**Spray painting arm: product brief**

**Who and why**
- Small paint shops spray hung parts by hand. They want a six-axis arm that repeats a taught programme with one automatic air spray gun.

**Volume and cost**
- 400 a year.
- Factory cost at most €9,000, without the control cabinet.

**Work**
- Reach 1.5 m to the wrist centre. Payload 10 kg at the tool face.
- Racks are 600 mm wide. The gun sprays level at 0.6 to 1.5 m above the floor, with its nozzle 1.0 m in front of the arm's upright axis.
- The arm swings at least 150° each way, and swings 150° in under 2 s.
- The gun rolls at least 300° each way about the tool face's axis.
- Repeatability ±0.5 mm. A gun taken off for cleaning comes back within 1.5 mm at the nozzle.

**Site**
- Bolts to a concrete floor within 600 x 600 mm.
- At most 260 kg complete, for the installers' floor crane.
- Supply: 380 V three-phase, 2.5 kW. The cabinet stands outside the booth.
- IP65. Water-borne paint only, in a booth that is not classed as a hazardous zone.

**Must mate with**
- Tool face to ISO 9409-1-40-4-M6.
- Paint, atomising air and trigger air in 8 mm hoses.

**Safety and service**
- The arm holds its position when power fails.
- If the base swing or either main arm joint runs past its limit at full speed, it damages nothing but parts that a fitter can change on site.
- Taught positions survive power cuts and routine service.
- The hoses at the gun change by hand without opening the arm.

## Design

**What the rack and the payload ask**

The worst static case is the arm stretched level with 10 kg at the tool face. The base swing has the most to accelerate in the same pose. The gun's height range sets where the shoulder stands.

**Decisions on the layout**

1. **Links.** The shoulder is 170 mm in front of the upright axis, the lower link is 620 mm, and the forearm is 700 mm with its axis 140 mm above the elbow joint. Reach is 170 + 620 + √(700² + 140²) = 1,504 mm.

2. **Pedestal, 400 mm.** With the gun level, the wrist centre is 232 mm above it. At the rack's top corner the wrist is 1,732 mm up and about 700 mm in front of the shoulder. On the floor, with the shoulder at 450 mm, that is 1,460 mm away, and link and forearm span only 1,334. On the pedestal it is 1,130 mm.

3. **One-sided lower link.** A fork would need a second bearing and a wider turret. A single link bolts to the reducers' own output bearings and leaves the other side free for the motors. Its price is torsion, because the forearm's load hangs about 120 mm to the side, so the link is a closed box between its end pockets.

4. **Wrist motors in the wrist housing.** Motors behind the elbow would need nested shafts through the forearm. Two 0.65 kg motors about 575 mm out cost J3 only 1.3 x 9.81 x 0.575 = 7 N m of its 200.

5. **Gun hoses outside.** A hollow wrist hides them, but costs more and must be opened to change a hose.

**Six joints: need against drive**

6. **Reducers.** A planetary gearbox with 5 arcminutes of play would let the gun wander 2.2 mm at 1.5 m. J1 to J3 therefore get cycloidal units and J4 to J6 strain-wave units. Each unit's own bearing carries its joint; J5 has a second bearing on the far side.

| Joint | Need | Available |
|---|---|---|
| J1 | swing 64 kg m² (estimate) | 3.2 x 121 x 0.8 = 310 N m, rated at 300 |
| J2 | 10 kg at 1.43 m, plus an estimated 61 kg at 0.52 m: 450 N m | 5.7 x 121 x 0.8 = 550 N m; reducer 600 |
| J3 | about 150 N m | 2.4 x 105 x 0.8 = 200 N m; reducer 245 |
| J4 | 98 N x 0.232 m = 23 N m | 39 N m |
| J5 | 23 N m, with the payload on the gun's axis | 24 N m, peak 51 |
| J6 | payload up to 160 mm off axis | 16 N m |

At 300 N m, J1 reaches 148°/s in 0.55 s, so 150° takes about 1.6 s.

7. **J1 is hollow.** Twelve motor leads form a 34 mm bundle. They rise through a fixed tube of 41 mm bore, so the J1 motor stands aside and drives through 24 and 89 teeth. A motor on the axis would push the leads into an outside loop that must take 340° of turn.

8. **Brakes.** Every motor has a spring-applied brake.

**Iron below the elbow, aluminium beyond it**

9. Base, J1 gear housing, turret and lower link are ductile iron. The link's waist is about 115 x 78 mm with walls from about 4 mm. At 450 N m its bending stress is about 6 MPa, so stiffness decides. Aluminium would bend more than twice as far.

10. From the elbow outward the castings are A356. Each extra kilogram halfway along the forearm costs J2 about 9.5 N m.

11. The pedestal is welded S235: a 200 mm square column with 8 mm walls on a 460 x 510 x 15 mm plate with four M16 anchors. J2's peak of 1,500 N m alone pulls 1,500 / (2 x 0.376) = 2 kN on each of two anchors, and a blow on the J2 pin, at 2,150 N m, 2.9 kN. The anchors' type and depth are still to be worked out.

**Stops that a fitter can change**

12. J1 and J2 stop on S355 pins that bend. A rigid stop would pass the blow to the castings and reducers. The J1 pin has a 24 mm neck and takes the swing's 215 J in about 14 mm of bending. A sight glass shows whether it is still straight.

13. The J2 pin has a 25 mm neck and a polyurethane sleeve. It absorbs 37.6 J per degree. Backward it has 11°, or 413 J, for a fall of up to 396 J with the brake released.

14. J3 has less energy, 75 J, so two polyurethane buffers of 110 J each are enough.

**Hoses and leads that must turn**

15. The three gun hoses each have a coil of 3.4 turns on 100 mm, which stores π x 100 x 3.4 = about 1.07 m. The coils lie in one another on the elbow's left side. Plain slack of that length would swing into the work.

16. The wrist's leads are coiled 6.5 turns inside the forearm, in a smooth HDPE sleeve, so that a full turn of J4 winds the coil and hardly twists the leads. Rubber grips on each side of J1 and J4 keep the twist off the plugs.

17. The harness leaves the turret in a 34 mm conduit, runs inside the lower link and enters the elbow. Paint and air rise in two 28 mm conduits outside.

**Making 400 a year**

- **Castings:** sand-cast, with drafted walls and 3 mm of stock on most machined faces (2 mm on cover rims). Ten die-casting tools for the aluminium pieces would not pay back at this volume.
- **Pedestal:** laser-cut plates and sawn tube, welded. The top is faced and drilled after welding, so distortion doesn't reach the arm's foot.
- **Gears:** 16MnCr5, turned, hobbed, case-hardened and ground.
- **Shafts, stop pins, forearm hub, the wrist's input housings:** turned from bar.
- **Connector box, hatch, small plates:** laser-cut; the box is bent and its corners welded.
- **Gaskets and grips:** cut from sheet.
- **Bought:** motors, reducers, belts, pulleys, mitre gears, bearings, seals, connectors, clamps, regulators and gun.

**Assembly and service**

1. Weld, face and anchor the pedestal; bolt on the base.
2. Bond in the cable tube. Fit the J1 reducer, centre gear, gear housing and motor.
3. Add the turret, J1 stop pin, J2 reducer, lower link and J2 motor.
4. Build the elbow with its J3 reducer and bolt it to the link. Add the J3 motor, then the J4 drive and hub.
5. Build wrist and forearm on the bench, with the leads plugged in. Offer them up and pass the leads through J4.
6. Draw in the harness plugs first and couple the wrist's leads to it in the elbow; fit the connector box. Grease each gear room with its second plug open, then close the covers, because one plug lies under the turret cover. Add conduits, regulators and gun.
7. Set the zeros with a fork in the gauge holes.

The backup battery sits on a hatch and is changed with the cabinet on. That hatch opens the connector box, where the motor leads end, so the cabinet needs a lockable switch that cuts the drives' motor supply and the brakes' 24 V, so that the brakes hold the arm, and leaves the encoders fed. It isn't among the cabinet's listed parts yet and has to be added. The fitter locks it off and waits until the drives' charge lamps are out before opening the hatch. The harness is changed as a whole.

**Check against the brief**

- Reach: met, 1,504 mm.
- Payload: met at rest at the tool face, with about 10.6 of 24 N m at J5, the weak joint. Not shown 132 mm in front of it on J6's axis: about 23.6 of 24 N m with the wrist's own weight, and 47 of 51 at 1 g, before the hoses' pull, which is to be worked out.
- Rack: met by geometry at its corners.
- Swing: ±170°, met. Time about 1.6 s by calculation; to be tested.
- Gun roll: the joint gives ±360°. The hoses' travel is to be tested. At the far corner of J4, J5 and J6 together, hose drag plus payload may take J5 over its rating, so that corner stays open: the coils have to pull less, or J5's reducer be larger.
- Repeatability: to be tested.
- Gun refit: not shown, even if the gun comes off with its bracket, at the dowelled tool face; the screws between gun and bracket don't locate it as closely. The dowel's 0.1 mm play at 20 mm radius gives 0.9 mm at 188 mm, the spigot's slack adds 0.04 x 168 / 20 = 0.3, and the H7 tolerances bring that to about 1.5. The adapter's dowel hole has to fit closer.
- Floor: met, the plate is 460 x 510 mm. Above it, the cable hoods reach 369 mm behind the upright axis.
- Mass: met at an estimated 229 kg; to be weighed.
- Supply: 380 V suits the cabinet. The motors' ratings add up to 3.95 kW, so the 2.5 kW draw is to be tested with real programmes, and capped in the drives if it is higher.
- IP65: gaskets, O-rings and lip seals are in place; to be tested. The arm has no Ex rating, and the unclassified booth needs none.
- Tool face and 8 mm hoses: met.
- Holding without power: brakes on all six joints; to be tested. Their torque isn't specified yet; J2's needs 450 / 121 = 3.7 N m.
- Overrun: to be tested. The stops' energies suffice if the drive is cut at contact. The J2 pin has only 4% in hand in a backward fall, and J2's peak torque already marks it. The masses are estimated, so unless weighing confirms them the neck has to be thicker. A drive that pushes on at J2's peak uses up 1,500 x π / 180 = 26 of the pin's 37.6 J per degree, so the drives of J1 to J3 have to be set to cut their own output as the joint passes its limit, 1.5° ahead of the stop, and to trip the stop circuit, which drops the brakes. At full speed that allows a delay of 1.5 / 148 = 10 ms at J1 and J2, and 1.5 / 173 = 8.7 ms at J3; the test has to show that the drives keep within it.
- Taught positions: met in power cuts; the encoders have a backup battery for 2,400 mAh / 0.6 mA = 4,000 h, which is changed with the cabinet on. That change waits for the lockable switch.
- Gun hoses: met, with push-in fittings. The trigger hose is one length from the cabinet, so it has to be drawn through its conduit.
- Cost: not costed; the parts list has to be priced before release. Sand castings, outside hoses and standard motors and reducers serve it.

design.py (build123d, millimetres) builds the pieces and their assembly, and ends with product, the parts list, where each made piece names the folder of its shop programs. Part 1 of 5:

FILE: design.py
"""Six-axis spray painting arm, 10 kg and 1.5 m, on its pedestal."""

import functools
import math
from dataclasses import dataclass, replace

from build123d import *


# ---------------------------------------------------------------- axes
PEDESTAL_H = 400
J2_FORWARD, J2_HEIGHT = 170, 450
LINK_LENGTH = 620
FOREARM_OFFSET, FOREARM_LENGTH = 140, 700
FLANGE_DISTANCE = 100
LINK_LEAN, FOREARM_DIP, WRIST_BEND, GUN_SWING = 21, 12, 78, 25
J2_RANGE, J3_RANGE = (-160, 80), (-85, 95)  # from the link upright and the forearm square to it

DRAFT = 1.5
STOCK = 3  # on cast faces that are machined
GASKET_T, GASKET_GAP = 1, 0.8
LEAD_IN = 0.5
PITCH = {3: 0.5, 4: 0.7, 5: 0.8, 6: 1, 8: 1.25, 10: 1.5, 12: 1.75, 16: 2}
CLEARANCE = {3: 3.4, 4: 4.5, 5: 5.5, 6: 6.6, 8: 9, 10: 11, 12: 14, 16: 18}
HEAD_D = {3: 5.5, 4: 7, 5: 8.5, 6: 10, 8: 13, 10: 16, 12: 18}
COUNTERBORE = {3: 6, 4: 8, 5: 10, 6: 11, 8: 15, 10: 18}
DRILL_POINT = 140

FLOOR_AT = Location()
BASE_AT = Pos(0, 0, PEDESTAL_H)
LINK_AT = BASE_AT * Pos(0, J2_FORWARD, J2_HEIGHT) * Rot(LINK_LEAN, 0, 0)
ELBOW_AT = LINK_AT * Pos(0, 0, LINK_LENGTH) * Rot(-LINK_LEAN - FOREARM_DIP, 0, 0)
FOREARM_AT = ELBOW_AT * Pos(0, 0, FOREARM_OFFSET)
WRIST_AT = FOREARM_AT * Pos(0, FOREARM_LENGTH, 0)
HAND_AT = WRIST_AT * Rot(-WRIST_BEND, 0, 0)
TOOL_AT = HAND_AT * Pos(0, FLANGE_DISTANCE, 0) * Rot(-90, 0, 0) * Rot(0, 0, GUN_SWING - 90)  # z out of the flange, x along the gun

# ---------------------------------------------------------------- places and patterns
# A side such as "+X" is the way a face looks. A level is its coordinate on that axis, and (a, b) are the other two, in the order x, y, z.
WAY = {"+X": (1, 0, 0), "-X": (-1, 0, 0), "+Y": (0, 1, 0), "-Y": (0, -1, 0), "+Z": (0, 0, 1), "-Z": (0, 0, -1)}
PLANE = {"X": Plane.YZ, "Y": Plane.XZ, "Z": Plane.XY}
CENTRE = ((0, 0),)
UP = (Align.CENTER, Align.CENTER, Align.MIN)
DOWN = (Align.CENTER, Align.CENTER, Align.MAX)


def sign(side):
    return 1 if side[0] == "+" else -1


def spot(side, level, a=0, b=0):
    return {"X": (level, a, b), "Y": (a, level, b), "Z": (a, b, level)}[side[-1]]


def place(side, level, a=0, b=0):
    """A place whose z looks to that side."""
    return Plane(spot(side, level, a, b), x_dir=(0, 1, 0) if side[1] == "X" else (1, 0, 0), z_dir=WAY[side]).location


def polar(r, angle, centre=(0, 0)):
    return (centre[0] + r * math.cos(math.radians(angle)), centre[1] + r * math.sin(math.radians(angle)))


def radial(axis, r, angle, level, centre=(0, 0)):
    """A place on a round face about that axis, whose z looks outward."""
    return Plane(spot(axis, level, *polar(r, angle, centre)), x_dir=spot(axis, 1), z_dir=spot(axis, 0, *polar(1, angle))).location


def ring(pcd, count, start=0, centre=(0, 0)):
    return [polar(pcd / 2, start + 360 * k / count, centre) for k in range(count)]


def corners(a, b, centre=(0, 0)):
    return [(centre[0] + i * a, centre[1] + j * b) for i, j in ((1, 1), (-1, 1), (-1, -1), (1, -1))]


def around(r, centre=(0, 0)):
    return (centre[0] - r, centre[1] - r, centre[0] + r, centre[1] + r)


# ---------------------------------------------------------------- outlines and bodies
def polygon(*points):
    """Corners (a, b), or (a, b, radius) where they are rounded."""
    with BuildSketch() as sketch:
        with BuildLine():
            Polyline(*[p[:2] for p in points], close=True)
        make_face()
        for a, b, r in (p for p in points if len(p) > 2 and p[2]):
            fillet(sketch.vertices().sort_by_distance((a, b, 0))[0], r)
    return sketch.sketch


def oblong(a0, b0, a1, b1, r=0):
    return polygon((a0, b0, r), (a1, b0, r), (a1, b1, r), (a0, b1, r))


def disc(r, centre=(0, 0)):
    with BuildSketch() as sketch:
        with Locations(centre):
            Circle(r)
    return sketch.sketch


def slot(start, end, width):
    with BuildSketch() as sketch:
        SlotCenterPoint(((start[0] + end[0]) / 2, (start[1] + end[1]) / 2), end, width)
    return sketch.sketch


def prism(outline, axis, start, end, draft=0, edge=0):
    """The outline, laid at the level start and run to end. It leans in by draft, and edge rounds its far end."""
    way = Vector(spot(axis, math.copysign(1, end - start)))
    face = (PLANE[axis].location * outline.face()).moved(Pos(spot(axis, start)))
    with BuildPart() as body:
        extrude(face if face.normal_at().dot(way) > 0 else -face, abs(end - start), dir=way, taper=draft)
        if edge:
            fillet(max(body.faces(), key=lambda f: f.center().dot(way)).edges(), edge)
    return body.part


def drawn(outline, axis, low, high, edge=0, parting=0, draft=DRAFT):
    """A body that draws from the sand both ways from its parting."""
    with BuildPart() as body:
        for end in (low, high):
            add(prism(outline, axis, parting, end, draft, edge))
    return body.part


def spun(axis, profile, centre=(0, 0)):
    """A round body from its half section: points (radius, level) or (radius, level, corner radius)."""
    origin = spot(axis, 0, *centre)
    radial = Vector((0, 0, -1) if axis != "Z" else (0, 1, 0))
    section = Plane(origin, x_dir=radial, z_dir=radial.cross(Vector(spot(axis, 1)))).location * polygon(*profile).face()
    with BuildPart() as body:
        revolve(section, Axis(origin, spot(axis, 1)))
    return body.part


def rod(axis, d, start, end, centre=(0, 0)):
    return spun(axis, [(0, start), (d / 2, start), (d / 2, end), (0, end)], centre)


def lean(height, draft=DRAFT):
    """What a drafted wall leans in over that height."""
    return height * math.tan(math.radians(draft))


# ---------------------------------------------------------------- machined features
@dataclass
class Flat:
    """A milled face: all metal over the level goes, inside the box. A walled one ends at metal, and has round corners."""
    name: str
    side: str
    level: float
    box: tuple
    stock: float = STOCK + 3
    walled: bool = False
    corner = 10

    def cutters(self):
        return [prism(oblong(*self.box, self.corner if self.walled else 0), self.side[1], self.level, self.level + sign(self.side) * self.stock)]


class Step(Flat):
    """A milled face that ends at a shoulder, along the box's far edge in b."""


class Keyseat(Flat):
    """A round-ended slot that fills the box."""

    def cutters(self):
        a0, b0, a1, b1 = self.box
        r = min(a1 - a0, b1 - b0) / 2
        return [prism(slot((a0 + r, b0 + r), (a1 - r, b1 - r), 2 * r), self.side[1], self.level, self.level + sign(self.side) * self.stock)]


@dataclass
class Seat:
    """A round recess or bore from the level top to the level floor. A fit is finished to H7 and has a lead-in."""
    name: str
    side: str
    top: float
    floor: float
    d: float
    at: tuple = CENTRE
    fit: bool = False

    def cutters(self):
        r, s = self.d / 2, sign(self.side)
        mouth = [(r, self.top - s * LEAD_IN), (r + LEAD_IN, self.top)] if self.fit else [(r, self.top)]
        return [spun(self.side[1], [(0, self.floor), (r, self.floor), *mouth, (0, self.top)], p) for p in self.at]


@dataclass
class Groove:
    """A ring about the axis from the level top to the level floor, between two diameters. A fit leaves a spigot with a lead-in."""
    name: str
    side: str
    top: float
    floor: float
    inside: float
    outside: float
    fit: bool = False

    def cutters(self):
        r, s = self.inside / 2, sign(self.side)
        mouth = [(r, self.top - s * LEAD_IN), (r - LEAD_IN, self.top)] if self.fit else [(r, self.top)]
        return [spun(self.side[1], [(self.outside / 2, self.top), (self.outside / 2, self.floor), (r, self.floor), *mouth])]


@dataclass
class Holes:
    """Holes from the level top, depth deep: "drill", "sink" (flat floor), "ream" or "tap" (d is the thread)."""
    name: str
    side: str
    top: float
    at: list
    d: float
    depth: float
    kind: str = "drill"
    through: bool = False
    fine: float = 0
    tip: float = DRILL_POINT

    @property
    def pitch(self):
        return self.fine or PITCH[self.d]

    @property
    def drill_d(self):
        return round((self.d - self.pitch) * 10 + 0.01) / 10 if self.kind == "tap" else self.d - 0.2 if self.kind == "ream" else self.d

    @property
    def full_depth(self):
        """How deep the last tool cuts its full size."""
        return self.depth + self.through * (2.2 * self.pitch if self.kind == "tap" else 1)

    @property
    def drill_depth(self):
        return self.full_depth + (2 * self.pitch if self.kind == "tap" else 0.5 if self.kind == "ream" else 0)

    @property
    def point(self):
        return 0 if self.kind == "sink" else self.drill_d / 2 / math.tan(math.radians(self.tip / 2))

    def cutters(self):
        section = [(0, 0), (self.d / 2, 0), (self.d / 2, self.full_depth), (self.drill_d / 2, self.full_depth), (self.drill_d / 2, self.drill_depth), (0, self.drill_depth + self.point)]
        section = [(r, self.top - sign(self.side) * h) for r, h in dict.fromkeys(section)]
        hole = spun(self.side[1], section)
        return [hole.moved(Pos(spot(self.side, 0, *p))) for p in self.at]


class Slanted(Holes):
    """Holes along any line: at gives their places, whose z looks out of the metal."""

    def cutters(self):
        hole, = Holes.cutters(replace(self, side="+Z", at=CENTRE))
        return [at * hole for at in self.at]


def slanted(name, places, d, depth, kind="drill", through=False, fine=0):
    return Slanted(name, "", 0, places, d, depth, kind, through, fine, 118)


def gauge_holes(*places, depth=5):
    """Each joint has one on both its links. At the joint's zero they lie in one plane, where a fork with two 4 mm pins drops in.."""
    return slanted("Gauge holes", places, 4, depth, "ream")


def grease_port(name, at, wall):
    """M10 x 1. Each gear room has two: grease is pumped in at one with the other open."""
    return slanted(name, [at], 10, wall, "tap", True, 1)


def machine(features):
    """Cuts the features from the part that is being built."""
    for feature in features:
        add(feature.cutters(), mode=Mode.SUBTRACT)


def screw_holes(name, side, top, at, thread, depth):
    return Holes(name, side, top, at, CLEARANCE[thread], depth, through=True)


def sunk(name, side, top, floor, at, d):
    return Holes(name, side, top, at, d, abs(top - floor), "sink")


def reliefs(name, side, level, at, d=15):
    """Shallow counterbores in a casting's joint face, round its screw holes."""
    return Holes(name, side, level + sign(side) * 2 * STOCK, at, d, 2 * STOCK + 5, tip=118)


@dataclass
class Round:
    """A turned piece along z from start. Outside and inside are steps (diameter, level at which it ends, and the radius at the next shoulder's foot); edges are chamfered."""
    start: float
    outside: list
    inside: list = ()
    edge: float = 0.3

    @property
    def end(self):
        return self.outside[-1][1]

    def line(self, inner=False):
        """The outside or the inside as points (radius, level), from the first end face to the last."""
        steps, out, c = self.inside if inner else self.outside, -1 if inner else 1, self.edge
        points, z = [], self.start
        for k, (d, to, *foot) in enumerate(steps):
            r = d / 2
            before = k == 0 or out * (d - steps[k - 1][0]) > 2 * c
            after = k == len(steps) - 1 or out * (d - steps[k + 1][0]) > 2 * c
            points += [(r - out * c, z), (r, z + c)] if before and d else [(r, z)]
            points += [(r, to - c), (r - out * c, to)] if after and d else [(r, to, *foot)]
            z = to
        return points

    def solid(self):
        inner = self.line(True) if self.inside else [(0, self.start), (0, self.end)]
        return spun("Z", self.line() + inner[::-1])


# ---------------------------------------------------------------- motors and reducers
@dataclass
class Motor:
    """An AC servo motor. Its flange face is z = 0 and its shaft points up; lengths are those of stator, brake and encoder."""
    name: str
    frame: float
    lengths: tuple
    flange_t: float
    pilot: float
    pcd: float
    screw: int
    shaft: float
    shaft_length: float
    key: tuple  # width, length
    grams: int
    plug_h: float = 14
    pilot_h = 3

    @property
    def length(self):
        return sum(self.lengths)

    def holes(self, centre=(0, 0)):
        return ring(self.pcd, 4, 45, centre)

    def socket(self, lead, end=1):
        """Where the power (1) or the encoder (-1) lead leaves its plug, toward the flange (1) or the brake (-1)."""
        return (lead * 0.17 * self.frame, self.frame / 2 + self.plug_h / 2, (1 + end) * 0.1 * self.frame - self.lengths[0])


J1_MOTOR = Motor("AC servo motor 100 frame, 1 kW, 3.2 N m, 4.5 A, 24 V brake, absolute encoder", 100, (100, 34, 30), 10, 95, 115, 8, 19, 35, (6, 25), 4500)
J2_MOTOR = Motor("AC servo motor 100 frame, 1.8 kW, 5.7 N m, 7 A, 24 V brake, absolute encoder", 100, (119, 34, 30), 10, 95, 115, 8, 19, 35, (6, 25), 6300)
J3_MOTOR = Motor("AC servo motor 80 frame, 750 W, 2.4 N m, 3.5 A, 24 V brake, absolute encoder", 80, (88, 32, 25), 10, 70, 90, 6, 19, 35, (6, 25), 3000, 11)
J4_MOTOR = Motor("AC servo motor 60 frame, 200 W, 0.64 N m, 1.5 A, 24 V brake, absolute encoder", 60, (62, 32, 22), 7, 50, 70, 5, 14, 30, (5, 20), 1300, 10)
WRIST_MOTOR = Motor("AC servo motor 40 frame, 100 W, 0.32 N m, 1.1 A, 24 V brake, absolute encoder", 40, (54, 26, 16), 6, 30, 46, 4, 8, 25, (3, 10), 650, 8)


@dataclass
class Reducer:
    """A reducer with its own output bearing. Its output face is z = 0 and looks up; flange gives the depths of the flange's two faces."""
    name: str
    ratio: float
    body: float
    length: float
    flange_d: float
    flange: tuple
    case_screws: tuple  # bolt circle, count, thread
    output: float
    output_length: float
    output_screws: tuple
    bore: float
    grams: tuple  # case, output, input
    proud: float = 3
    clock: float = 0.5  # of the first case screw, in pitches

    def case_holes(self, centre=(0, 0)):
        pcd, count, _ = self.case_screws
        return ring(pcd, count, self.clock * 360 / count, centre)

    def output_holes(self, centre=(0, 0)):
        return ring(*self.output_screws[:2], 90, centre)


J1_REDUCER = Reducer("cycloidal reducer, hollow, size 50, 32.54 to 1, 490 N m", 32.54, 182, 66, 222, (30, 52), (208, 8, 10), 160, 66, (120, 9, 10), 77, (5600, 7900, 900), 5, 0)
J2_REDUCER = Reducer("cycloidal reducer, size 60, 121 to 1, 600 N m", 121, 156, 70, 186, (20, 36), (172, 16, 8), 140, 70, (110, 12, 10), 34, (3300, 5400, 230), 5)
J3_REDUCER = Reducer("cycloidal reducer, size 25, 105 to 1, 245 N m", 105, 110, 62, 133, (22, 36), (123, 12, 5), 96, 62, (66, 9, 8), 34, (1500, 2200, 220), 5)
J4_REDUCER = Reducer("harmonic gearbox with output bearing and 29 mm cable bore, 50 to 1, 39 N m", 50, 90, 48, 115, (12, 21), (102, 12, 4), 76, 19, (57, 12, 4), 36, (1400, 420, 200))
J5_REDUCER = Reducer("strain wave reducer, flat unit 20, 80 to 1, 24 N m, 51 N m peak", 80, 58, 30, 75, (15, 23), (68, 8, 3), 48, 12, (27, 6, 4), 10, (460, 170, 30))
J6_REDUCER = Reducer("strain wave reducer, flat unit 20, 50 to 1, 17 N m, 39 N m peak", 50, 58, 30, 75, (15, 23), (68, 8, 3), 48, 12, (40, 8, 3), 14, (450, 170, 30))
ORING_CORD, ORING_ROOM = 1.5, (4, 1.15)  # a corner gland at a pilot: wider than the pilot by, deep
SLIP = 0.04  # under the bore, on the shaft
BOND_GAP = 0.02  # in a round seat, for its retaining compound
END_ROOM = 0.5  # behind a bonded ring, so that it isn't clamped between pieces that seat on each other
DOWEL_PLAY = 0.1  # a dowel that only locates is tight in one piece, and slips into a hole so much wider in the other
BLIND_MOTOR_THREAD = 12  # ends short of the grease


def wall_behind(unit, case):
    """The level of the wall between a reducer and its motor.."""
    return case + unit.flange[1] - unit.length - 2


def motor_wall_cuts(motor, unit, level, case, at):
    """The seats of a motor that stands on the level and of the reducer that it drives, across x."""
    return [*pilot_seat("Reducer", "+X", case, case - wall_behind(unit, case) - 7, unit.body, (at,)),
            Seat("Motor pilot", "+X", wall_behind(unit, case), level - STOCK - 1, motor.pilot, (at,), True),
            Seat("Motor face", "-X", level - STOCK, level, 1.35 * motor.frame + 4, (at,)),
            o_ring_gland("Motor", "-X", level, motor.pilot, (at,))]


def motor_wall_core(motor, unit, level, case):
    """The core's half section from that wall's opening to its print beyond the reducer's face."""
    opening, floor, bore = motor.pilot / 2 - STOCK, wall_behind(unit, case), unit.body / 2
    return [(opening, level - STOCK), (opening, floor), (bore + 2, floor, 3), (bore + 2, floor + 8), (bore - 2, floor + 12), (bore - 3.2, case + 32), (0, case + 32)]


def o_ring_gland(name, side, level, bore, at=CENTRE):
    return Seat(f"{name} O-ring gland", side, level, level - sign(side) * ORING_ROOM[1], bore + ORING_ROOM[0], at)


def pilot_seat(name, side, level, depth, d, at=CENTRE):
    """A pilot's bore with the gland of its O-ring."""
    gland = o_ring_gland(name, side, level, d, at)
    return [gland, Seat(f"{name} pilot", side, gland.floor, level - sign(side) * depth, d, at, True)]


# ---------------------------------------------------------------- end stops
OVERRUN = 1.5  # degrees past the controller's limits
J1_PIN_D, J1_PIN_R, J1_PIN_ANGLE, J1_PIN_END = 24, 136, 203, 186
J1_PIN_SPIGOT, J1_PIN_FLANGE, J1_PIN_WAY = (40, 8), (68, 10), 46  # the bent end passes the spigot's seat
J1_PIN_AT = polar(J1_PIN_R, J1_PIN_ANGLE)
J1_PIN_SCREWS = ring(54, 4, J1_PIN_ANGLE + 45, J1_PIN_AT)
J1_LUG_HALF, J1_LUG_TOP, SIGHT_THREAD = 9.5, 200, (24, 1.5)
# J2: an S355 pin in the link, with a polyurethane sleeve, meets a pad on the turret at each end. It yields at 19 kN (900 N m over 48 mm), and takes 38 J for each degree of J2.
# Backward it has 11 degrees (420 J): the stretched arm with 10 kg brings 270 J at full speed, with rotor and weight, and 396 J, less the reducer's losses, in a fall with the brake released.
# Forward it has 7 degrees (260 J) for the 210 J of full speed; a falling arm lands on the floor or the pedestal before it gets there. The pin stands in the open, and one screw frees it.
J2_PIN_D, J2_PIN_R, J2_PIN_ANGLE, J2_PIN_TIP_X, J2_PIN_SEAT = 25, 115, 77, 24, (30, 40)
J2_SLEEVE = (22, 34, 24)  # bore, outside, length
J2_PIN_AT = polar(J2_PIN_R, J2_PIN_ANGLE)
J2_PAD_RAYS = [J2_PIN_ANGLE + limit + math.copysign(OVERRUN + math.degrees(math.asin(J2_SLEEVE[1] / 2 / J2_PIN_R)), limit) for limit in J2_RANGE]
J2_PAD_R, J2_PAD_X = 125, 50
# J3: at each end a buffer is squeezed between a lug on the link and a pad on the elbow. It takes 110 J at half its height; the forearm with 10 kg brings 75 J at full speed.
BUFFER_D, BUFFER_H, BUFFER_THREAD, BUFFER_STUD = 30, 25, 8, 10
BUFFER_X, LUG_ROOT_X, LUG_TIP_X, PAD_TIP_X = 65, 85, 50, 80


@dataclass
class Stop:
    """The pad lies on a ray from the joint's axis. The buffer meets it at the radius r, just after the link has turned to its limit."""
    ray: float
    r: float
    limit: float
    axis: tuple = (0, 0)  # in the link

    @property
    def heading(self):
        """The way the buffer looks, in the link."""
        return self.ray - self.limit + math.copysign(90 - OVERRUN, self.limit)

    def flank(self, out, back=0):
        """A point of the lug's flank: out from the buffer's axis, and back from its seat."""
        return polar(-BUFFER_H - back, self.heading, polar(self.r + out, self.heading - math.copysign(90, self.limit), self.axis))

    @property
    def seat(self):
        return radial("X", 0, self.heading, BUFFER_X, self.flank(0, lean(LUG_ROOT_X - BUFFER_X))) * Rot(0, -DRAFT, 0)


J3_FOLD_STOP, J3_OPEN_STOP = Stop(21, 93, -J3_RANGE[0], (0, LINK_LENGTH)), Stop(135, 93, -J3_RANGE[1], (0, LINK_LENGTH))
BUFFER_SEATS = [stop.seat for stop in (J3_FOLD_STOP, J3_OPEN_STOP)]

# ---------------------------------------------------------------- base
FOOT_W, FOOT_L, FOOT_T, FOOT_CHAMFER, FOOT_CORNER = 340, 396, 16, 40, 20
FOOT_DOWELS, FOOT_ORING = ((150, -85), (-150, 85)), (316, 3)
FOOT_BOLTS = corners(132, 124) + corners(94, 164)
FOOT_SEAT = FOOT_T - 2
EARTH_POINT = ((108, -182),)
BASE_R, BASE_H, BASE_WALL, BASE_BEAD = 164, 232, 8, (3, 10)
DECK_Z, DECK_T, DECK_BOSS_R, DECK_BOSS_Z = 112, 10, 90, 108
J1_OUTPUT_Z = 130
CABLE_TUBE_D, CARRIER_ORING = 45, 54
GRIP_T, GRIP_SQUEEZED, GRIP_SCREWS = 5, 4.5, ((-40, 0), (40, 0))  # the rubber cable grips
PAD_Y, PAD_HALF = -168, 75
WINDOW_D, WINDOW_Z = 56, 79
BOX_HALF, BOX_Z, BOX_Y, BOX_T = 68, (43, 228), -280, 2
BOX_MID = sum(BOX_Z) / 2
BOX_SCREWS = corners(56, 80, (0, BOX_MID))
BOARD_Z, BOARD_SIZE, BOARD_HOLES = 188, (84, 44), corners(38, 18)
BOND_Z = 134  # of the earth wire to the box
J1_WAY_ANGLE, J1_WAY_D, J1_WAY_ORING, J1_RIB = 150, 6, 8, (22, 12)  # the grease way through a rib of the deck and up the carrier
J1_WAY_R, J1_WAY_Z = J1_REDUCER.output_screws[0] / 2, DECK_Z + DECK_T / 2
J1_WAY = (polar(J1_WAY_R, J1_WAY_ANGLE),)
DRAIN_D, DRAIN_ANGLES = 8, (110, 190)  # let out what gets into the well round the reducer


def on_base(angle, z):
    return radial("Z", BASE_R - lean(z - FOOT_T - BASE_BEAD[1], 1.05), angle, z)


J1_INLET, SIGHT_AT = on_base(J1_WAY_ANGLE, J1_WAY_Z), on_base(J1_PIN_ANGLE, J1_PIN_END + 4) * Pos(0, 0, 0.3)

BASE_CUTS = [
    Flat("Foot", "-Z", 0, (-FOOT_W / 2 - 8, -FOOT_L / 2 - 8, FOOT_W / 2 + 8, FOOT_L / 2 + 8), STOCK),
    Seat("Foot O-ring gland", "-Z", 0, 0.8 * FOOT_ORING[1], FOOT_ORING[0] + 2 * FOOT_ORING[1] + 1),
    Holes("Dowel holes", "-Z", 0, FOOT_DOWELS, 10 + DOWEL_PLAY, 10, "ream"),
    Flat("Rim", "+Z", BASE_H, (-BASE_R - 4, PAD_Y - 8, BASE_R + 4, BASE_R + 4), STOCK),
    Seat("Reducer pilot", "+Z", J1_OUTPUT_Z + 3, J1_OUTPUT_Z, J1_REDUCER.output, fit=True),
    o_ring_gland("Carrier", "+Z", J1_OUTPUT_Z, CARRIER_ORING),
    Seat("Cable tube seat", "+Z", J1_OUTPUT_Z - ORING_ROOM[1], DECK_BOSS_Z - 1, CABLE_TUBE_D, fit=True),
    Holes("Reducer threads", "+Z", J1_OUTPUT_Z, J1_REDUCER.output_holes(), 10, J1_OUTPUT_Z - DECK_BOSS_Z, "tap", True),
    o_ring_gland("Grease way", "+Z", J1_OUTPUT_Z, J1_WAY_ORING, J1_WAY),
    Holes("Grease riser", "+Z", J1_OUTPUT_Z, J1_WAY, J1_WAY_D, J1_OUTPUT_Z - J1_WAY_Z),
    slanted("Grease way", [J1_INLET], 9, BASE_R - J1_WAY_R),
    grease_port("Grease inlet", J1_INLET, 10),
    slanted("Drains", [on_base(a, DECK_Z + DECK_T + DRAIN_D / 2 + 0.5) for a in DRAIN_ANGLES], DRAIN_D, 20),
    slanted("Sight glass thread", [SIGHT_AT], SIGHT_THREAD[0], BASE_WALL + 1, "tap", True, SIGHT_THREAD[1]),
    gauge_holes(on_base(180, BASE_H - 10), depth=8),
    Holes("Bolt holes", "-Z", 0, FOOT_BOLTS, CLEARANCE[12], FOOT_T, through=True),
    sunk("Bolt seats", "+Z", FOOT_T + 1, FOOT_SEAT, FOOT_BOLTS, 26),
    Holes("Earth thread", "-Z", 0, EARTH_POINT, 6, FOOT_T, "tap", True),
    Holes("Box threads", "-Y", PAD_Y, BOX_SCREWS, 6, 13, "tap"),
    Holes("Bond thread", "-Y", PAD_Y, ((0, BOND_Z),), 6, 11, "tap"),
    Holes("Cable grip threads", "-Y", PAD_Y, [(x, WINDOW_Z) for x, _ in GRIP_SCREWS], 5, 11, "tap"),
    Holes("Board threads", "-Y", PAD_Y, [(x, BOARD_Z + z) for x, z in BOARD_HOLES], 3, 8, "tap"),
]


def foot_outline(more=0):
    with BuildSketch() as outline:
        Rectangle(FOOT_W + 2 * more, FOOT_L + 2 * more)
        chamfer(outline.vertices(), FOOT_CHAMFER)
        fillet(outline.vertices(), FOOT_CORNER)
    return outline.sketch


@functools.cache
def base_casting():
    top, inner, deck_top = BASE_H + STOCK, BASE_R - BASE_WALL, DECK_Z + DECK_T
    bead_r, bead_z, lug_tip, lug_root = BASE_R + BASE_BEAD[0], FOOT_T + BASE_BEAD[1], J1_PIN_D / 2 - J1_PIN_R, -J1_PIN_D / 2 - J1_PIN_R
    with BuildPart() as base:
        add(prism(foot_outline(), "Z", -STOCK, FOOT_T, DRAFT, 3))
        add(spun("Z", [(0, 1), (bead_r + 0.7, 1), (bead_r, bead_z, 2), (BASE_R, bead_z), (BASE_R - lean(top - bead_z, 1.05), top), (0, top)]))
        add(prism(oblong(-PAD_HALF - 4, PAD_Y - 7, PAD_HALF + 4, -120, 6), "Z", 1, top, 1.05))
        add(prism(oblong(-PAD_HALF - 10, PAD_Y - 20, PAD_HALF + 10, PAD_Y), "Z", FOOT_T + 8, top), mode=Mode.SUBTRACT)  # the pad is cast flat against a core
        add(rod("Y", WINDOW_D, PAD_Y, PAD_Y + 30, (0, WINDOW_Z)), mode=Mode.SUBTRACT)
        add(spun("Z", [(0, -STOCK), (inner, -STOCK), (inner - lean(DECK_Z), DECK_Z, 10), (DECK_BOSS_R + 16, DECK_Z), (DECK_BOSS_R, DECK_BOSS_Z), (0, DECK_BOSS_Z)]), mode=Mode.SUBTRACT)
        add(spun("Z", [(0, J1_OUTPUT_Z + 3), (DECK_BOSS_R - 4, J1_OUTPUT_Z + 3), (DECK_BOSS_R + 8, deck_top, 8), (inner - 5, deck_top, 10), (inner - 5 + lean(top - deck_top), top), (0, top)]), mode=Mode.SUBTRACT)
        lug = [(2.5 * J1_LUG_HALF, -inner, 0), (J1_LUG_HALF, lug_root, 6), (J1_LUG_HALF, lug_tip, 5)]
        add(prism(polygon(*lug, *[(-x, y, r) for x, y, r in lug[::-1]]).rotate(Axis.Z, J1_PIN_ANGLE - 90), "Z", deck_top - 1, J1_LUG_TOP, 1.2))
        rib = oblong(J1_REDUCER.output / 2 + 3, -J1_RIB[0] / 2, inner + 2, J1_RIB[0] / 2, 3).rotate(Axis.Z, J1_WAY_ANGLE)
        add(drawn(rib, "Z", J1_WAY_Z - J1_RIB[1], J1_WAY_Z + J1_RIB[1], 2, J1_WAY_Z, 4))
    return base.part


def make_base():
    with BuildPart() as base:
        add(base_casting())
        machine(BASE_CUTS)
    return base.part


# ---------------------------------------------------------------- J1 gear housing
TURRET_R, TURRET_Z, TURRET_FLANGE_T = 174, 244, 14
GEAR_HOUSING_RIM, GEAR_HOUSING_PLATE, GEAR_HOUSING_HUB_R, GEAR_ROOM_Z = 234, 224, 119, 226  # levels under the rim
J1_CASE_Z = J1_OUTPUT_Z + J1_REDUCER.flange[1]
J1_MODULE, J1_TEETH = 1.5, (24, 89)
J1_MOTOR_AT = (0, -J1_MODULE * sum(J1_TEETH) / 2)
J1_CASE_HEADS = 222
J1_CASE_SCREWS = [p for p in J1_REDUCER.case_holes() if math.dist(p, J1_MOTOR_AT) > J1_MOTOR.pilot / 2]  # none lies under the motor
J1_SEAL = (CABLE_TUBE_D, 62, 8)
TURRET_SCREWS, TURRET_DOWELS = ([polar(143, 90 + a) for a in angles] for angles in ([s * a for s in (1, -1) for a in (56, 73, 90, 140)], (42, -115)))
CENTRE_BEARING, CENTRE_BEARING_Z = (80, 100, 10), 213  # lies inside the centre gear's teeth, on a spigot under the gear room's roof
SPIGOT_Z = CENTRE_BEARING_Z + 1
J1_PLUG = ((48, 30),)  # the grease outlet, under the turret cover

GEAR_HOUSING_CUTS = [
    Flat("Reducer face", "-Z", J1_CASE_Z, around(GEAR_HOUSING_HUB_R + 2), STOCK),
    *pilot_seat("Reducer", "-Z", J1_CASE_Z, 15, J1_REDUCER.body),
    Seat("Spigot face", "-Z", SPIGOT_Z - STOCK, SPIGOT_Z, CENTRE_BEARING[1]),
    Groove("Bearing spigot", "-Z", SPIGOT_Z, CENTRE_BEARING_Z + CENTRE_BEARING[2] + END_ROOM, CENTRE_BEARING[0] - SLIP / 2, CENTRE_BEARING[0] + 42, True),
    reliefs("Screw reliefs", "-Z", J1_CASE_Z, J1_CASE_SCREWS),
    Flat("Turret face", "+Z", TURRET_Z, around(TURRET_R + 8), STOCK),
    *pilot_seat("Motor", "+Z", TURRET_Z, 4, J1_MOTOR.pilot, (J1_MOTOR_AT,)),
    Seat("Pinion room", "+Z", TURRET_Z - 4, 199, 44, (J1_MOTOR_AT,)),
    Seat("Seal seat", "+Z", TURRET_Z, TURRET_Z - J1_SEAL[2] - 0.5, J1_SEAL[1], fit=True),
    Seat("Tube way", "+Z", TURRET_Z - J1_SEAL[2] - 0.5, SPIGOT_Z - 1, CABLE_TUBE_D + 4),
    Seat("Stop pin way", "+Z", TURRET_Z, GEAR_HOUSING_PLATE - 1, J1_PIN_WAY, (J1_PIN_AT,)),
    sunk("Reducer screw heads", "+Z", TURRET_Z, J1_CASE_HEADS, J1_CASE_SCREWS, COUNTERBORE[10]),
    screw_holes("Reducer screws", "+Z", J1_CASE_HEADS, J1_CASE_SCREWS, 10, J1_CASE_HEADS - J1_CASE_Z),
    Holes("Motor threads", "+Z", TURRET_Z, J1_MOTOR.holes(J1_MOTOR_AT), J1_MOTOR.screw, BLIND_MOTOR_THREAD, "tap"),
    Holes("Cable grip threads", "+Z", TURRET_Z, GRIP_SCREWS, 5, 11, "tap"),
    Holes("Turret threads", "+Z", TURRET_Z, TURRET_SCREWS, 10, TURRET_Z - GEAR_HOUSING_PLATE, "tap", True),
    Holes("Grease port", "+Z", TURRET_Z, J1_PLUG, 10, TURRET_Z - GEAR_ROOM_Z, "tap", True, 1),
    Holes("Dowel holes", "+Z", TURRET_Z, TURRET_DOWELS, 8, 12, "ream"),
    gauge_holes(radial("Z", TURRET_R + 0.2, 180, (TURRET_Z + GEAR_HOUSING_RIM) / 2)),
]


@functools.cache
def gear_housing_casting():
    top, low, hub, room = TURRET_Z + STOCK, J1_CASE_Z - STOCK, GEAR_HOUSING_HUB_R, J1_REDUCER.body / 2 - STOCK
    spigot, tube = CENTRE_BEARING[0] / 2 + STOCK, CABLE_TUBE_D / 2
    with BuildPart() as housing:
        add(spun("Z", [(0, top), (TURRET_R + 0.3, top), (TURRET_R - 0.1, GEAR_HOUSING_RIM, 2), (150, GEAR_HOUSING_RIM, 2), (149.5, GEAR_HOUSING_PLATE), (hub + 1, GEAR_HOUSING_PLATE, 3),
                       (hub - 0.5, low), (room, low), (room - 1.5, GEAR_ROOM_Z, 5),
                       (spigot, GEAR_ROOM_Z), (spigot - 0.5, SPIGOT_Z - STOCK), (tube, SPIGOT_Z - STOCK), (tube - 2, GEAR_ROOM_Z), (0, GEAR_ROOM_Z)]))
    return housing.part


def make_gear_housing():
    with BuildPart() as housing:
        add(gear_housing_casting())
        machine(GEAR_HOUSING_CUTS)
    return housing.part


# ---------------------------------------------------------------- turret
SLAB_HALF, SLAB_R, SLAB_WALL, SEAM_Z, SEAM_FRONT = 80, 162, 7, 353, 46
NECK_Y, NECK_SHOULDER = SEAM_FRONT + 6, 452
J2_AT = (J2_FORWARD, J2_HEIGHT)
J2_BARREL_R, J2_MOUTH_R, J2_MOUTH_X, J2_RING_R = 84, 71, -83, 96
CASE_X = 82  # the faces of turret and elbow that carry the reducers
OUTPUT_X = CASE_X + J2_REDUCER.flange[1]
J2_MOTOR_X = 27
TURRET_SEAT = TURRET_Z + TURRET_FLANGE_T - 2
TURRET_GLAND, TURRET_GLAND_X, GLAND_BOSS_R, GLAND_THREAD = (-55, 322), 146, 29, (36, 1.5)
TURRET_COVER_SCREWS = [(*polar(154, -90 + a), -90 + a) for a in (-14, 14)] + [(s * 72, y, 90 - 90 * s) for s in (1, -1) for y in (-48,)] + [(s * 44, SEAM_FRONT - 9, 90) for s in (1, -1)]
J2_COVER_SCREWS = [(*polar(77.5, a), a) for a in (0, 90, 180, 270)]
J2_OUTLET = radial("X", J2_RING_R, -45, wall_behind(J2_REDUCER, CASE_X) + 6, J2_AT)  # for the grease
# The thread for an M12 lifting eye (340 kg) is over the arm's centre of gravity in the transport pose: link 30 degrees forward, forearm hanging plumb
EYE_AT, EYE_SEAT_Z = ((36.5, J2_FORWARD),), J2_HEIGHT + J2_BARREL_R + 3

TURRET_CUTS = [
    Seat("Foot", "-Z", TURRET_Z - 2 * STOCK, TURRET_Z, 2 * TURRET_R + 4),
    screw_holes("Foot screws", "-Z", TURRET_Z, TURRET_SCREWS, 10, TURRET_FLANGE_T + 4),
    Holes("Dowel holes", "-Z", TURRET_Z, TURRET_DOWELS, 8 + DOWEL_PLAY, 9, "ream"),
    Holes("Stop pin threads", "-Z", TURRET_Z, J1_PIN_SCREWS, 8, TURRET_FLANGE_T + 2, "tap", True),
    Step("Cover seam", "+Z", SEAM_Z, (-SLAB_HALF - 14, -SLAB_R - 14, SLAB_HALF + 14, SEAM_FRONT + 2), 7),
    Seat("Stop pin face", "+Z", TURRET_SEAT + 6, TURRET_SEAT, J1_PIN_FLANGE[0] + 2, (J1_PIN_AT,)),
    Seat("Stop pin seat", "+Z", TURRET_SEAT, TURRET_Z - 0.5, J1_PIN_SPIGOT[0], (J1_PIN_AT,), True),
    Holes("Cover threads", "+Z", SEAM_Z, [p[:2] for p in TURRET_COVER_SCREWS], 5, 13, "tap"),
    sunk("Foot screw seats", "+Z", TURRET_SEAT + 6, TURRET_SEAT, TURRET_SCREWS, 20),
    Seat("Reducer face", "+X", CASE_X + STOCK, CASE_X, 2 * J2_RING_R + 6, (J2_AT,)),
    Seat("Cover face", "-X", J2_MOUTH_X - STOCK, J2_MOUTH_X, 2 * J2_BARREL_R + 6, (J2_AT,)),
    *motor_wall_cuts(J2_MOTOR, J2_REDUCER, J2_MOTOR_X, CASE_X, J2_AT),
    Holes("Motor threads", "-X", J2_MOTOR_X, J2_MOTOR.holes(J2_AT), J2_MOTOR.screw, BLIND_MOTOR_THREAD, "tap", tip=118),
    Holes("Reducer threads", "+X", CASE_X, J2_REDUCER.case_holes(J2_AT), 8, 17, "tap"),
    Seat("Gland face", "+X", TURRET_GLAND_X + STOCK, TURRET_GLAND_X, 2 * GLAND_BOSS_R + 2, (TURRET_GLAND,)),
    Holes("Gland thread", "+X", TURRET_GLAND_X, (TURRET_GLAND,), GLAND_THREAD[0], 18, "tap", True, GLAND_THREAD[1]),
    Holes("Motor cover threads", "-X", J2_MOUTH_X, [(J2_AT[0] + a, J2_AT[1] + b) for a, b, _ in J2_COVER_SCREWS], 5, 13, "tap"),
    sunk("Eye seat", "+Z", J2_HEIGHT + J2_RING_R + 1, EYE_SEAT_Z, EYE_AT, 32),
    Holes("Eye thread", "+Z", EYE_SEAT_Z, EYE_AT, 12, 23, "tap"),
    grease_port("Grease outlet", J2_OUTLET, J2_RING_R - J2_REDUCER.body / 2 - 2),
    gauge_holes(radial("X", J2_RING_R, 0, CASE_X - 10, J2_AT)),
]


def slab_plan(less=0, front=None):
    """The turret from above: a slab with round ends, cut off at front."""
    with BuildSketch() as plan:
        Circle(SLAB_R - less)
        add(oblong(less - SLAB_HALF, -SLAB_R - 1, SLAB_HALF - less, SLAB_R + 1 if front is None else front - less), mode=Mode.INTERSECT)
        fillet(plan.vertices(), max(16 - less, 6))
    return plan.sketch


def j2_pads():
    """One stands on the turret's front under the barrel, the other on its shoulder.."""
    (front, rear), inside = J2_PAD_RAYS, J2_BARREL_R - 4
    face = lambda ray: [polar(inside, ray, J2_AT), (*polar(J2_PAD_R, ray, J2_AT), 3)]
    return [polygon(*face(front), (SLAB_R - 20, J2_HEIGHT - J2_PAD_R - 20), polar(inside, front - 18, J2_AT)),
            polygon(*face(rear), (NECK_Y + 3, NECK_SHOULDER - 24), polar(inside, rear + 25, J2_AT))]


@functools.cache
def turret_outside():
    low, flange, seam, mouth = TURRET_Z - STOCK - 2.5, TURRET_Z + TURRET_FLANGE_T, SEAM_Z + STOCK + 1.5, J2_MOUTH_X - STOCK
    side = polygon((-SLAB_R - 9, TURRET_Z), (SLAB_R + 9, TURRET_Z), (SLAB_R + 9, 520), (135, 522), (NECK_Y - 1, NECK_SHOULDER, 12), (NECK_Y - 1, seam, 4), (-SLAB_R - 9, seam))
    with BuildPart() as turret:
        add(prism(slab_plan(), "Z", TURRET_Z, 540))
        add(drawn(side, "X", -SLAB_HALF - 1, SLAB_HALF + 1, draft=1.1), mode=Mode.INTERSECT)
        add(spun("Z", [(0, low - 1), (TURRET_R, low - 1), (TURRET_R, flange - 2, 4), (0, flange + 7)]))
        fillet(turret.edges(Select.NEW), 6)
        add(drawn(oblong(-TURRET_R - 20, low, TURRET_R + 20, 560), "X", -TURRET_R - 1, TURRET_R + 1, draft=1.1), mode=Mode.INTERSECT)
        add(spun("X", [(0, mouth), (J2_BARREL_R, mouth), (J2_BARREL_R + lean(-mouth), 0), (J2_BARREL_R + lean(-mouth - 24), 24, 8), (J2_RING_R, 44, 10), (J2_RING_R - 1, CASE_X + STOCK), (0, CASE_X + STOCK)], J2_AT))
        fillet(turret.edges(Select.NEW), 4)
        y, z = TURRET_GLAND
        add(prism(polygon((y - 44, flange - 4), (y + 34, flange - 4), (y + 34, z + 27, 9), (y - 44, z + 27, 9)), "X", SLAB_HALF - 12, 98, 3, 5))
        add(spun("X", [(0, 75), (GLAND_BOSS_R + 1, 75), (GLAND_BOSS_R - 1, TURRET_GLAND_X + STOCK), (0, TURRET_GLAND_X + STOCK)], TURRET_GLAND))
        add([prism(pad, "X", 0, J2_PAD_X, 1.1) for pad in j2_pads()])
    return turret.part


@functools.cache
def turret_core():
    """The motor rooms and the cable way, with prints at the foot, the seam, both ends of the barrel and the gland.."""
    wall, ledge = SLAB_WALL, SEAM_Z - 20
    side = polygon((-SLAB_R, TURRET_Z - 30), (SLAB_R, TURRET_Z - 30), (SLAB_R, 440), (128, 505), (NECK_Y + wall, NECK_SHOULDER - 4, 6), (NECK_Y + wall, ledge, 6), (-SLAB_R, ledge))
    with BuildPart() as core:
        add(prism(slab_plan(wall), "Z", TURRET_Z - 30, 520))
        add(drawn(side, "X", -SLAB_HALF, SLAB_HALF), mode=Mode.INTERSECT)
        add(spun("X", [(0, J2_MOTOR_X - STOCK), (J2_RING_R - 9, J2_MOTOR_X - STOCK), (J2_RING_R - 1, 50), (J2_RING_R - 1, 90), (0, 90)], J2_AT), mode=Mode.SUBTRACT)
        add(spun("X", [(0, -90), (J2_BARREL_R, -90), (J2_BARREL_R, -64), (0, -64)], J2_AT), mode=Mode.SUBTRACT)
        with BuildPart(mode=Mode.PRIVATE) as mouth:
            add(prism(slab_plan(15, SEAM_FRONT - 2), "Z", ledge - 10, SEAM_Z + 40))
            add(drawn(oblong(-SLAB_R, ledge - 20, SLAB_R, SEAM_Z + 30), "X", -SLAB_HALF, SLAB_HALF), mode=Mode.INTERSECT)
        add(mouth.part)
        add(spun("X", [(0, J2_MOUTH_X - 35), (J2_MOUTH_R - 1.3, J2_MOUTH_X - 35), (J2_MOUTH_R, -63), (J2_BARREL_R - wall, -52, 6), (J2_BARREL_R - wall + 1, J2_MOTOR_X - STOCK, 6),
                       *motor_wall_core(J2_MOTOR, J2_REDUCER, J2_MOTOR_X, CASE_X)], J2_AT))
        add(spun("X", [(0, 50), (24, 50), (21, TURRET_GLAND_X - 20), (15, TURRET_GLAND_X - 14), (14, TURRET_GLAND_X + 25), (0, TURRET_GLAND_X + 25)], TURRET_GLAND))
    return core.part


def make_turret():
    with BuildPart() as turret:
        add(turret_outside())
        add(turret_core(), mode=Mode.SUBTRACT)
        machine(TURRET_CUTS)
    return turret.part

# ---------------------------------------------------------------- covers: the rim is z = 0, and the screws lie in open grooves
@dataclass
class Cover:
    outline: object  # a function of the inset
    height: float
    edge: float
    screws: list  # x, y, and the way its groove opens
    thread: int
    ledge: float
    wall: float = 4
    draft: float = 2
    stock = 2

    @property
    def points(self):
        return [p[:2] for p in self.screws]

    def grooves(self, wider=0):
        return [slot((x, y), polar(24, way, (x, y)), HEAD_D[self.thread] + 2.5 + 2 * wider) for x, y, way in self.screws]

    def cuts(self):
        box = self.outline(-8).bounding_box()
        return [Flat("Rim", "-Z", 0, (box.min.X, box.min.Y, box.max.X, box.max.Y), self.stock), screw_holes("Screw holes", "-Z", 0, self.points, self.thread, self.ledge)]

    def body(self, less=0):
        return prism(self.outline(less), "Z", -self.stock, self.height - less, self.draft, max(self.edge - less, 2))

    def room(self, hood=None):
        with BuildPart() as room:
            add((hood or self.body)(self.wall))
            for boss in self.grooves(self.wall):
                add(prism(boss, "Z", -self.stock - 1, self.height + 10, -1.6), mode=Mode.SUBTRACT)
        return room.part

    def outside(self, hood=None):
        with BuildPart() as outside:
            add((hood or self.body)(0))
            for groove in self.grooves():
                add(prism(groove, "Z", self.ledge, self.height + 10, -1.2), mode=Mode.SUBTRACT)
        return outside.part

    def casting(self, hood=None):
        """hood gives the body for an inset; without it, the cover is a plain drafted cap."""
        with BuildPart() as cover:
            add(self.outside(hood))
            add(self.room(hood), mode=Mode.SUBTRACT)
        return cover.part

    def gasket(self, width=7):
        with BuildSketch() as sheet:
            add(self.outline(0.3))
            with BuildSketch(mode=Mode.PRIVATE) as opening:
                add(self.outline(width))
                for boss in self.grooves(1.5):
                    add(boss, mode=Mode.SUBTRACT)
            add(opening.sketch, mode=Mode.SUBTRACT)
            with Locations(self.points):
                Circle(CLEARANCE[self.thread] / 2, mode=Mode.SUBTRACT)
        return sheet.sketch


TURRET_COVER = Cover(lambda less: slab_plan(less, SEAM_FRONT), 140, 0, TURRET_COVER_SCREWS, 5, 14, 4.5)
ROOF_REAR, ROOF_RIDGE, ROOF_BEVEL = 68, 18, 16  # height at the rear, y at which it levels off
ROOF_BROW = (16, 70)  # the front leans back by so much, over that height
J2_COVER = Cover(lambda less: disc(J2_BARREL_R - less), 79, 14, J2_COVER_SCREWS, 5, 14, draft=6)
J3_BARREL_R, J3_MOUTH_R, J3_MOUTH_X = 75, 59, -66
J3_COVER = Cover(lambda less: disc(J3_BARREL_R - less), 48, 14, [(*polar(67, a), a) for a in (0, 90, 180, 270)], 5, 14)
BOX_SIDE, BOX_CORNER = 60, 16  # of the elbow box, from the forearm's axis
ELBOW_COVER = Cover(lambda less: oblong(*around(BOX_SIDE - 1 - less), BOX_CORNER + 2 - less), 26, 9, [(*polar(67, a), a) for a in (45, 135, 225, 315)], 4, 10)
ELBOW_COVER_BOSS = (36, 9)  # radius, height


def turret_hood(less):
    """The cover's body: a sloping roof that levels off at the front, bevelled along its sides and round its rear."""
    slope = (TURRET_COVER.height - ROOF_REAR) / (ROOF_RIDGE + SLAB_R)
    top, drop, half, eave = TURRET_COVER.height - less, less * math.hypot(1, slope), SLAB_HALF + 2 - less, ROOF_REAR - ROOF_BEVEL - 0.4 * less
    side = polygon((-SLAB_R - 20, -40), (SEAM_FRONT + 30, -40), (SEAM_FRONT + 30, top), (ROOF_RIDGE + (drop - less) / slope, top, 60 - less), (-SLAB_R - 20, ROOF_REAR - 20 * slope - drop))
    with BuildPart(mode=Mode.PRIVATE) as roof:
        add(prism(side, "X", -half, half))
        chamfer([e for f in roof.faces().filter_by(Axis.X) for e in f.edges()], ROOF_BEVEL + 4 - 0.6 * less)
    with BuildPart() as hood:
        add(prism(TURRET_COVER.outline(less), "Z", -Cover.stock, TURRET_COVER.height + 5, 1.2))
        add(roof.part, mode=Mode.INTERSECT)
        front = SEAM_FRONT - less
        add(prism(polygon((front, top - ROOF_BROW[1]), (front + 5, top - ROOF_BROW[1]), (front + 5, top + 1), (front - ROOF_BROW[0], top + 1)), "X", -half, half), mode=Mode.SUBTRACT)
        add(spun("Z", [(0, -10), (SLAB_R + 5 - less, -10), (SLAB_R + 5 - less, eave - 7), (SLAB_R - 65 - less, eave + 93), (0, eave + 93)]), mode=Mode.INTERSECT)
    return hood.part


def make_turret_cover():
    with BuildPart() as cover:
        add(TURRET_COVER.casting(turret_hood))
        machine(TURRET_COVER.cuts())
    return cover.part


def make_j2_cover():
    with BuildPart() as cover:
        add(J2_COVER.casting())
        machine(J2_COVER.cuts())
    return cover.part


def make_j3_cover():
    with BuildPart() as cover:
        add(J3_COVER.casting())
        machine(J3_COVER.cuts())
    return cover.part


def elbow_hood(less):
    r, h = ELBOW_COVER_BOSS
    with BuildPart() as hood:
        add(ELBOW_COVER.body(less))
        add(prism(disc(r - less), "Z", ELBOW_COVER.height - less - 1, ELBOW_COVER.height + h - less, 15, 6 - less))
    return hood.part


def make_elbow_cover():
    with BuildPart() as cover:
        add(ELBOW_COVER.casting(elbow_hood))
        machine(ELBOW_COVER.cuts())
    return cover.part


# ---------------------------------------------------------------- lower link: J2 at the origin, J3 up z
LINK_X, LINK_PARTING, LINK_WAIST_X, LINK_HEAD_X, LINK_WALL = 84, 130, 162, 178, 7
LINK_STEP = 2  # the outer half stands in by so much, which draws a line all round the link's edge
LINK_HEADS = (104, 79)  # radii at J2 and J3
LINK_WAIST = (62, 54)  # half widths near J2 and J3
WEB_X = (140, 148)  # floors of the two pockets
POCKET_R, POCKET_TIP = (76, 57), (165, -142)
J3_AT = (0, LINK_LENGTH)
LINK_CLAMPS, CLAMP_SCREW_SPAN = (192, 458), 72
J2_HEADS_X, J3_HEADS_X = 130, 139
SKIRT_FLOOR, GREASE_POCKET, OUTPUT_ORING = OUTPUT_X - 5, (44, 6), 46
CASE_RELIEF_X = OUTPUT_X - 3  # machined 2 clear of the reducers' cases
PIN_BOSS, PIN_BOSS_X = (3, 95, 80, 135), LINK_X + J2_PIN_SEAT[1] + 10  # holds the J2 stop pin inside the link
BAND_Z, BAND_HOLES = 78, ((-27, 0), (27, 0))  # the clamp of the harness, in the lower pocket

LINK_CUTS = [
    *[cut for name, unit, at, web in (("J2", J2_REDUCER, (0, 0), WEB_X[0]), ("J3", J3_REDUCER, J3_AT, WEB_X[1])) for cut in (
        Seat(f"{name} case relief", "-X", SKIRT_FLOOR, CASE_RELIEF_X, unit.body + 6, (at,)),
        Seat(f"{name} pilot", "-X", CASE_RELIEF_X, OUTPUT_X, unit.output, (at,), True),
        o_ring_gland(name, "-X", OUTPUT_X, OUTPUT_ORING, (at,)),
        screw_holes(f"{name} screws", "-X", OUTPUT_X, unit.output_holes(at), unit.output_screws[2], web - OUTPUT_X),
        Holes(f"{name} grease port", "+X", web, (at,), 10, web - OUTPUT_X - GREASE_POCKET[1], "tap", True, 1))],
    sunk("J2 screw heads", "+X", WEB_X[0], J2_HEADS_X, J2_REDUCER.output_holes(), COUNTERBORE[10]),
    sunk("J3 screw heads", "+X", WEB_X[1], J3_HEADS_X, J3_REDUCER.output_holes(J3_AT), COUNTERBORE[8]),
    Holes("Clamp threads", "+X", LINK_WAIST_X, [(s * CLAMP_SCREW_SPAN / 2, z) for z in LINK_CLAMPS for s in (1, -1)], 5, LINK_WALL, "tap", True),
    Holes("Band threads", "+X", WEB_X[0], [(y, BAND_Z) for y, _ in BAND_HOLES], 5, 11, "tap"),
    Seat("Stop pin seat", "-X", LINK_X, LINK_X + J2_PIN_SEAT[1], J2_PIN_SEAT[0], (J2_PIN_AT,), True),
    screw_holes("Stop pin screw", "+X", PIN_BOSS_X, (J2_PIN_AT,), 6, PIN_BOSS_X - LINK_X - J2_PIN_SEAT[1]),
    slanted("Buffer threads", BUFFER_SEATS, BUFFER_THREAD, BUFFER_STUD + 2, "tap"),
    gauge_holes(*[radial("X", r, 0, LINK_X + 10, at) for r, at in zip(LINK_HEADS, ((0, 0), J3_AT))], depth=10),
]


def link_outline(less=0):
    wide, narrow = (half - less for half in LINK_WAIST)
    with BuildSketch() as outline:
        Circle(LINK_HEADS[0] - less)
        with Locations(J3_AT):
            Circle(LINK_HEADS[1] - less)
        add(polygon((-wide, 0), (wide, 0), (narrow, LINK_LENGTH), (-narrow, LINK_LENGTH)))
        for low, high, r in ((40, LINK_HEADS[0], 420), (LINK_LENGTH - LINK_HEADS[1], LINK_LENGTH - 20, 480)):
            fillet(outline.vertices().filter_by_position(Axis.Y, low, high), r + less)
    return outline.sketch


def teardrop(r, tip, tip_r, centre=(0, 0)):
    """A circle drawn out along b to a smaller one."""
    a, b = centre
    turn = math.degrees(math.asin((r - tip_r) / abs(tip))) * math.copysign(1, tip)
    with BuildSketch() as drop:
        for radius, at in ((r, centre), (tip_r, (a, b + tip))):
            add(disc(radius, at))
        add(polygon(polar(r, turn, centre), polar(tip_r, turn, (a, b + tip)), polar(tip_r, 180 - turn, (a, b + tip)), polar(r, 180 - turn, centre)))
    return drop.sketch


def stop_lug():
    """Carries the J3 buffers, on the link's inner face.."""
    half, fold, opened = BUFFER_D / 2, J3_FOLD_STOP, J3_OPEN_STOP
    points = [fold.flank(1 - half), fold.flank(half + 1), opened.flank(half + 1), opened.flank(1 - half), polar(J3_BARREL_R + 7, (fold.heading + opened.heading) / 2 + 180, J3_AT)]
    return polygon(*[(*p, 2.5) for p in points])


@functools.cache
def link_outside():
    edge_on = polygon((0, -200), (LINK_HEAD_X, -200), (LINK_HEAD_X, 85, 250), (LINK_WAIST_X, 168, 150), (LINK_WAIST_X, 482, 150), (LINK_HEAD_X, 565, 250), (LINK_HEAD_X, 800), (0, 800))
    with BuildPart() as link:
        add(prism(link_outline(LINK_STEP), "X", LINK_PARTING, LINK_HEAD_X + 5, 2))
        add(prism(edge_on, "Y", -150, 150), mode=Mode.INTERSECT)
        outer = [f for f in link.faces() if f.normal_at().X > 0.5]
        fillet([e for f in outer for e in f.edges() if sum(e in g.edges() for g in outer) == 1], 14)
        add(prism(link_outline(), "X", LINK_PARTING, LINK_X, DRAFT, 4))
        add(prism(stop_lug(), "X", LUG_ROOT_X, LUG_TIP_X, DRAFT))
        for unit, at in ((J2_REDUCER, (0, 0)), (J3_REDUCER, J3_AT)):
            add(prism(disc(unit.flange_d / 2 + 3.5, at), "X", LINK_X, SKIRT_FLOOR, 2, 4), mode=Mode.SUBTRACT)
            add(prism(disc(unit.output / 2 - STOCK, at), "X", SKIRT_FLOOR, OUTPUT_X - 2, 10), mode=Mode.SUBTRACT)
            add(prism(disc(GREASE_POCKET[0] / 2, at), "X", SKIRT_FLOOR, OUTPUT_X + GREASE_POCKET[1], 10, 3), mode=Mode.SUBTRACT)
    return link.part


@functools.cache
def link_core():
    """The two pockets, which are the prints, and the conduit's duct between them."""
    first, last = J2_REDUCER.flange_d / 2 + 10, LINK_LENGTH - J3_REDUCER.flange_d / 2 - 10
    low, high = LINK_WAIST[0] - LINK_WALL - 2, LINK_WAIST[1] - LINK_WALL - 1
    with BuildPart() as core:
        add(drawn(polygon((-low - 6, first, 20), (low + 6, first, 20), (low - 1, 220, 300), (high, last, 20), (-high, last, 20), (1 - low, 220, 300)), "X", LINK_X + LINK_WALL, LINK_WAIST_X - LINK_WALL, 8, LINK_PARTING, 3))
        add(prism(oblong(*PIN_BOSS, 14), "X", LINK_X, PIN_BOSS_X, DRAFT), mode=Mode.SUBTRACT)
        for r, tip, at, web in zip(POCKET_R, POCKET_TIP, ((0, 0), J3_AT), WEB_X):
            drop = teardrop(r, tip - math.copysign(28, tip), 28, at)
            add(prism(drop, "X", LINK_HEAD_X, web, 4, 4))
            add(prism(drop, "X", LINK_HEAD_X, LINK_HEAD_X + 25, 3))
    return core.part


def make_lower_link():
    with BuildPart() as link:
        add(link_outside())
        add(link_core(), mode=Mode.SUBTRACT)
        machine(LINK_CUTS)
    return link.part


# ---------------------------------------------------------------- elbow housing: J3 at the origin, the forearm along y
ELBOW_REAR, ELBOW_FRONT, ELBOW_WALL = -96, 104, 6
NECK_HALF, NECK_REAR = 42, -72
CASE_HALF, CASE_TOP, CASE_BOTTOM, CASE_CORNER = 68, 68, -94, 14  # the J4 flange, from the forearm's axis
J4_AT = (0, FOREARM_OFFSET)
J3_MOTOR_X = 37
ELBOW_GLAND, ELBOW_GLAND_X = (-40, FOREARM_OFFSET - 2), 104
CASE_SCREWS = [(s * 55, z) for s in (1, -1) for z in (55, -81)]
CASE_DOWELS = [(s * 57, -55) for s in (1, -1)]
ELBOW_CLAMP, VALVE_PAD_Z, VALVE_PAD_Y = (30, -50), FOREARM_OFFSET + BOX_SIDE - 1, 52
VALVE_SCREWS = [(-30, 0), (30, 38), *[(ELBOW_CLAMP[0], ELBOW_CLAMP[1] + s * CLAMP_SCREW_SPAN / 2) for s in (1, -1)]]  # the last two also hold that clamp
J3_OUTLET = radial("X", J3_BARREL_R + 0.7, 190, wall_behind(J3_REDUCER, CASE_X) + 6)  # the grease plug on the barrel's rear


def raised(points):
    """Points about the forearm's axis, in the elbow's frame."""
    return [(x, z + FOREARM_OFFSET) for x, z, *_ in points]
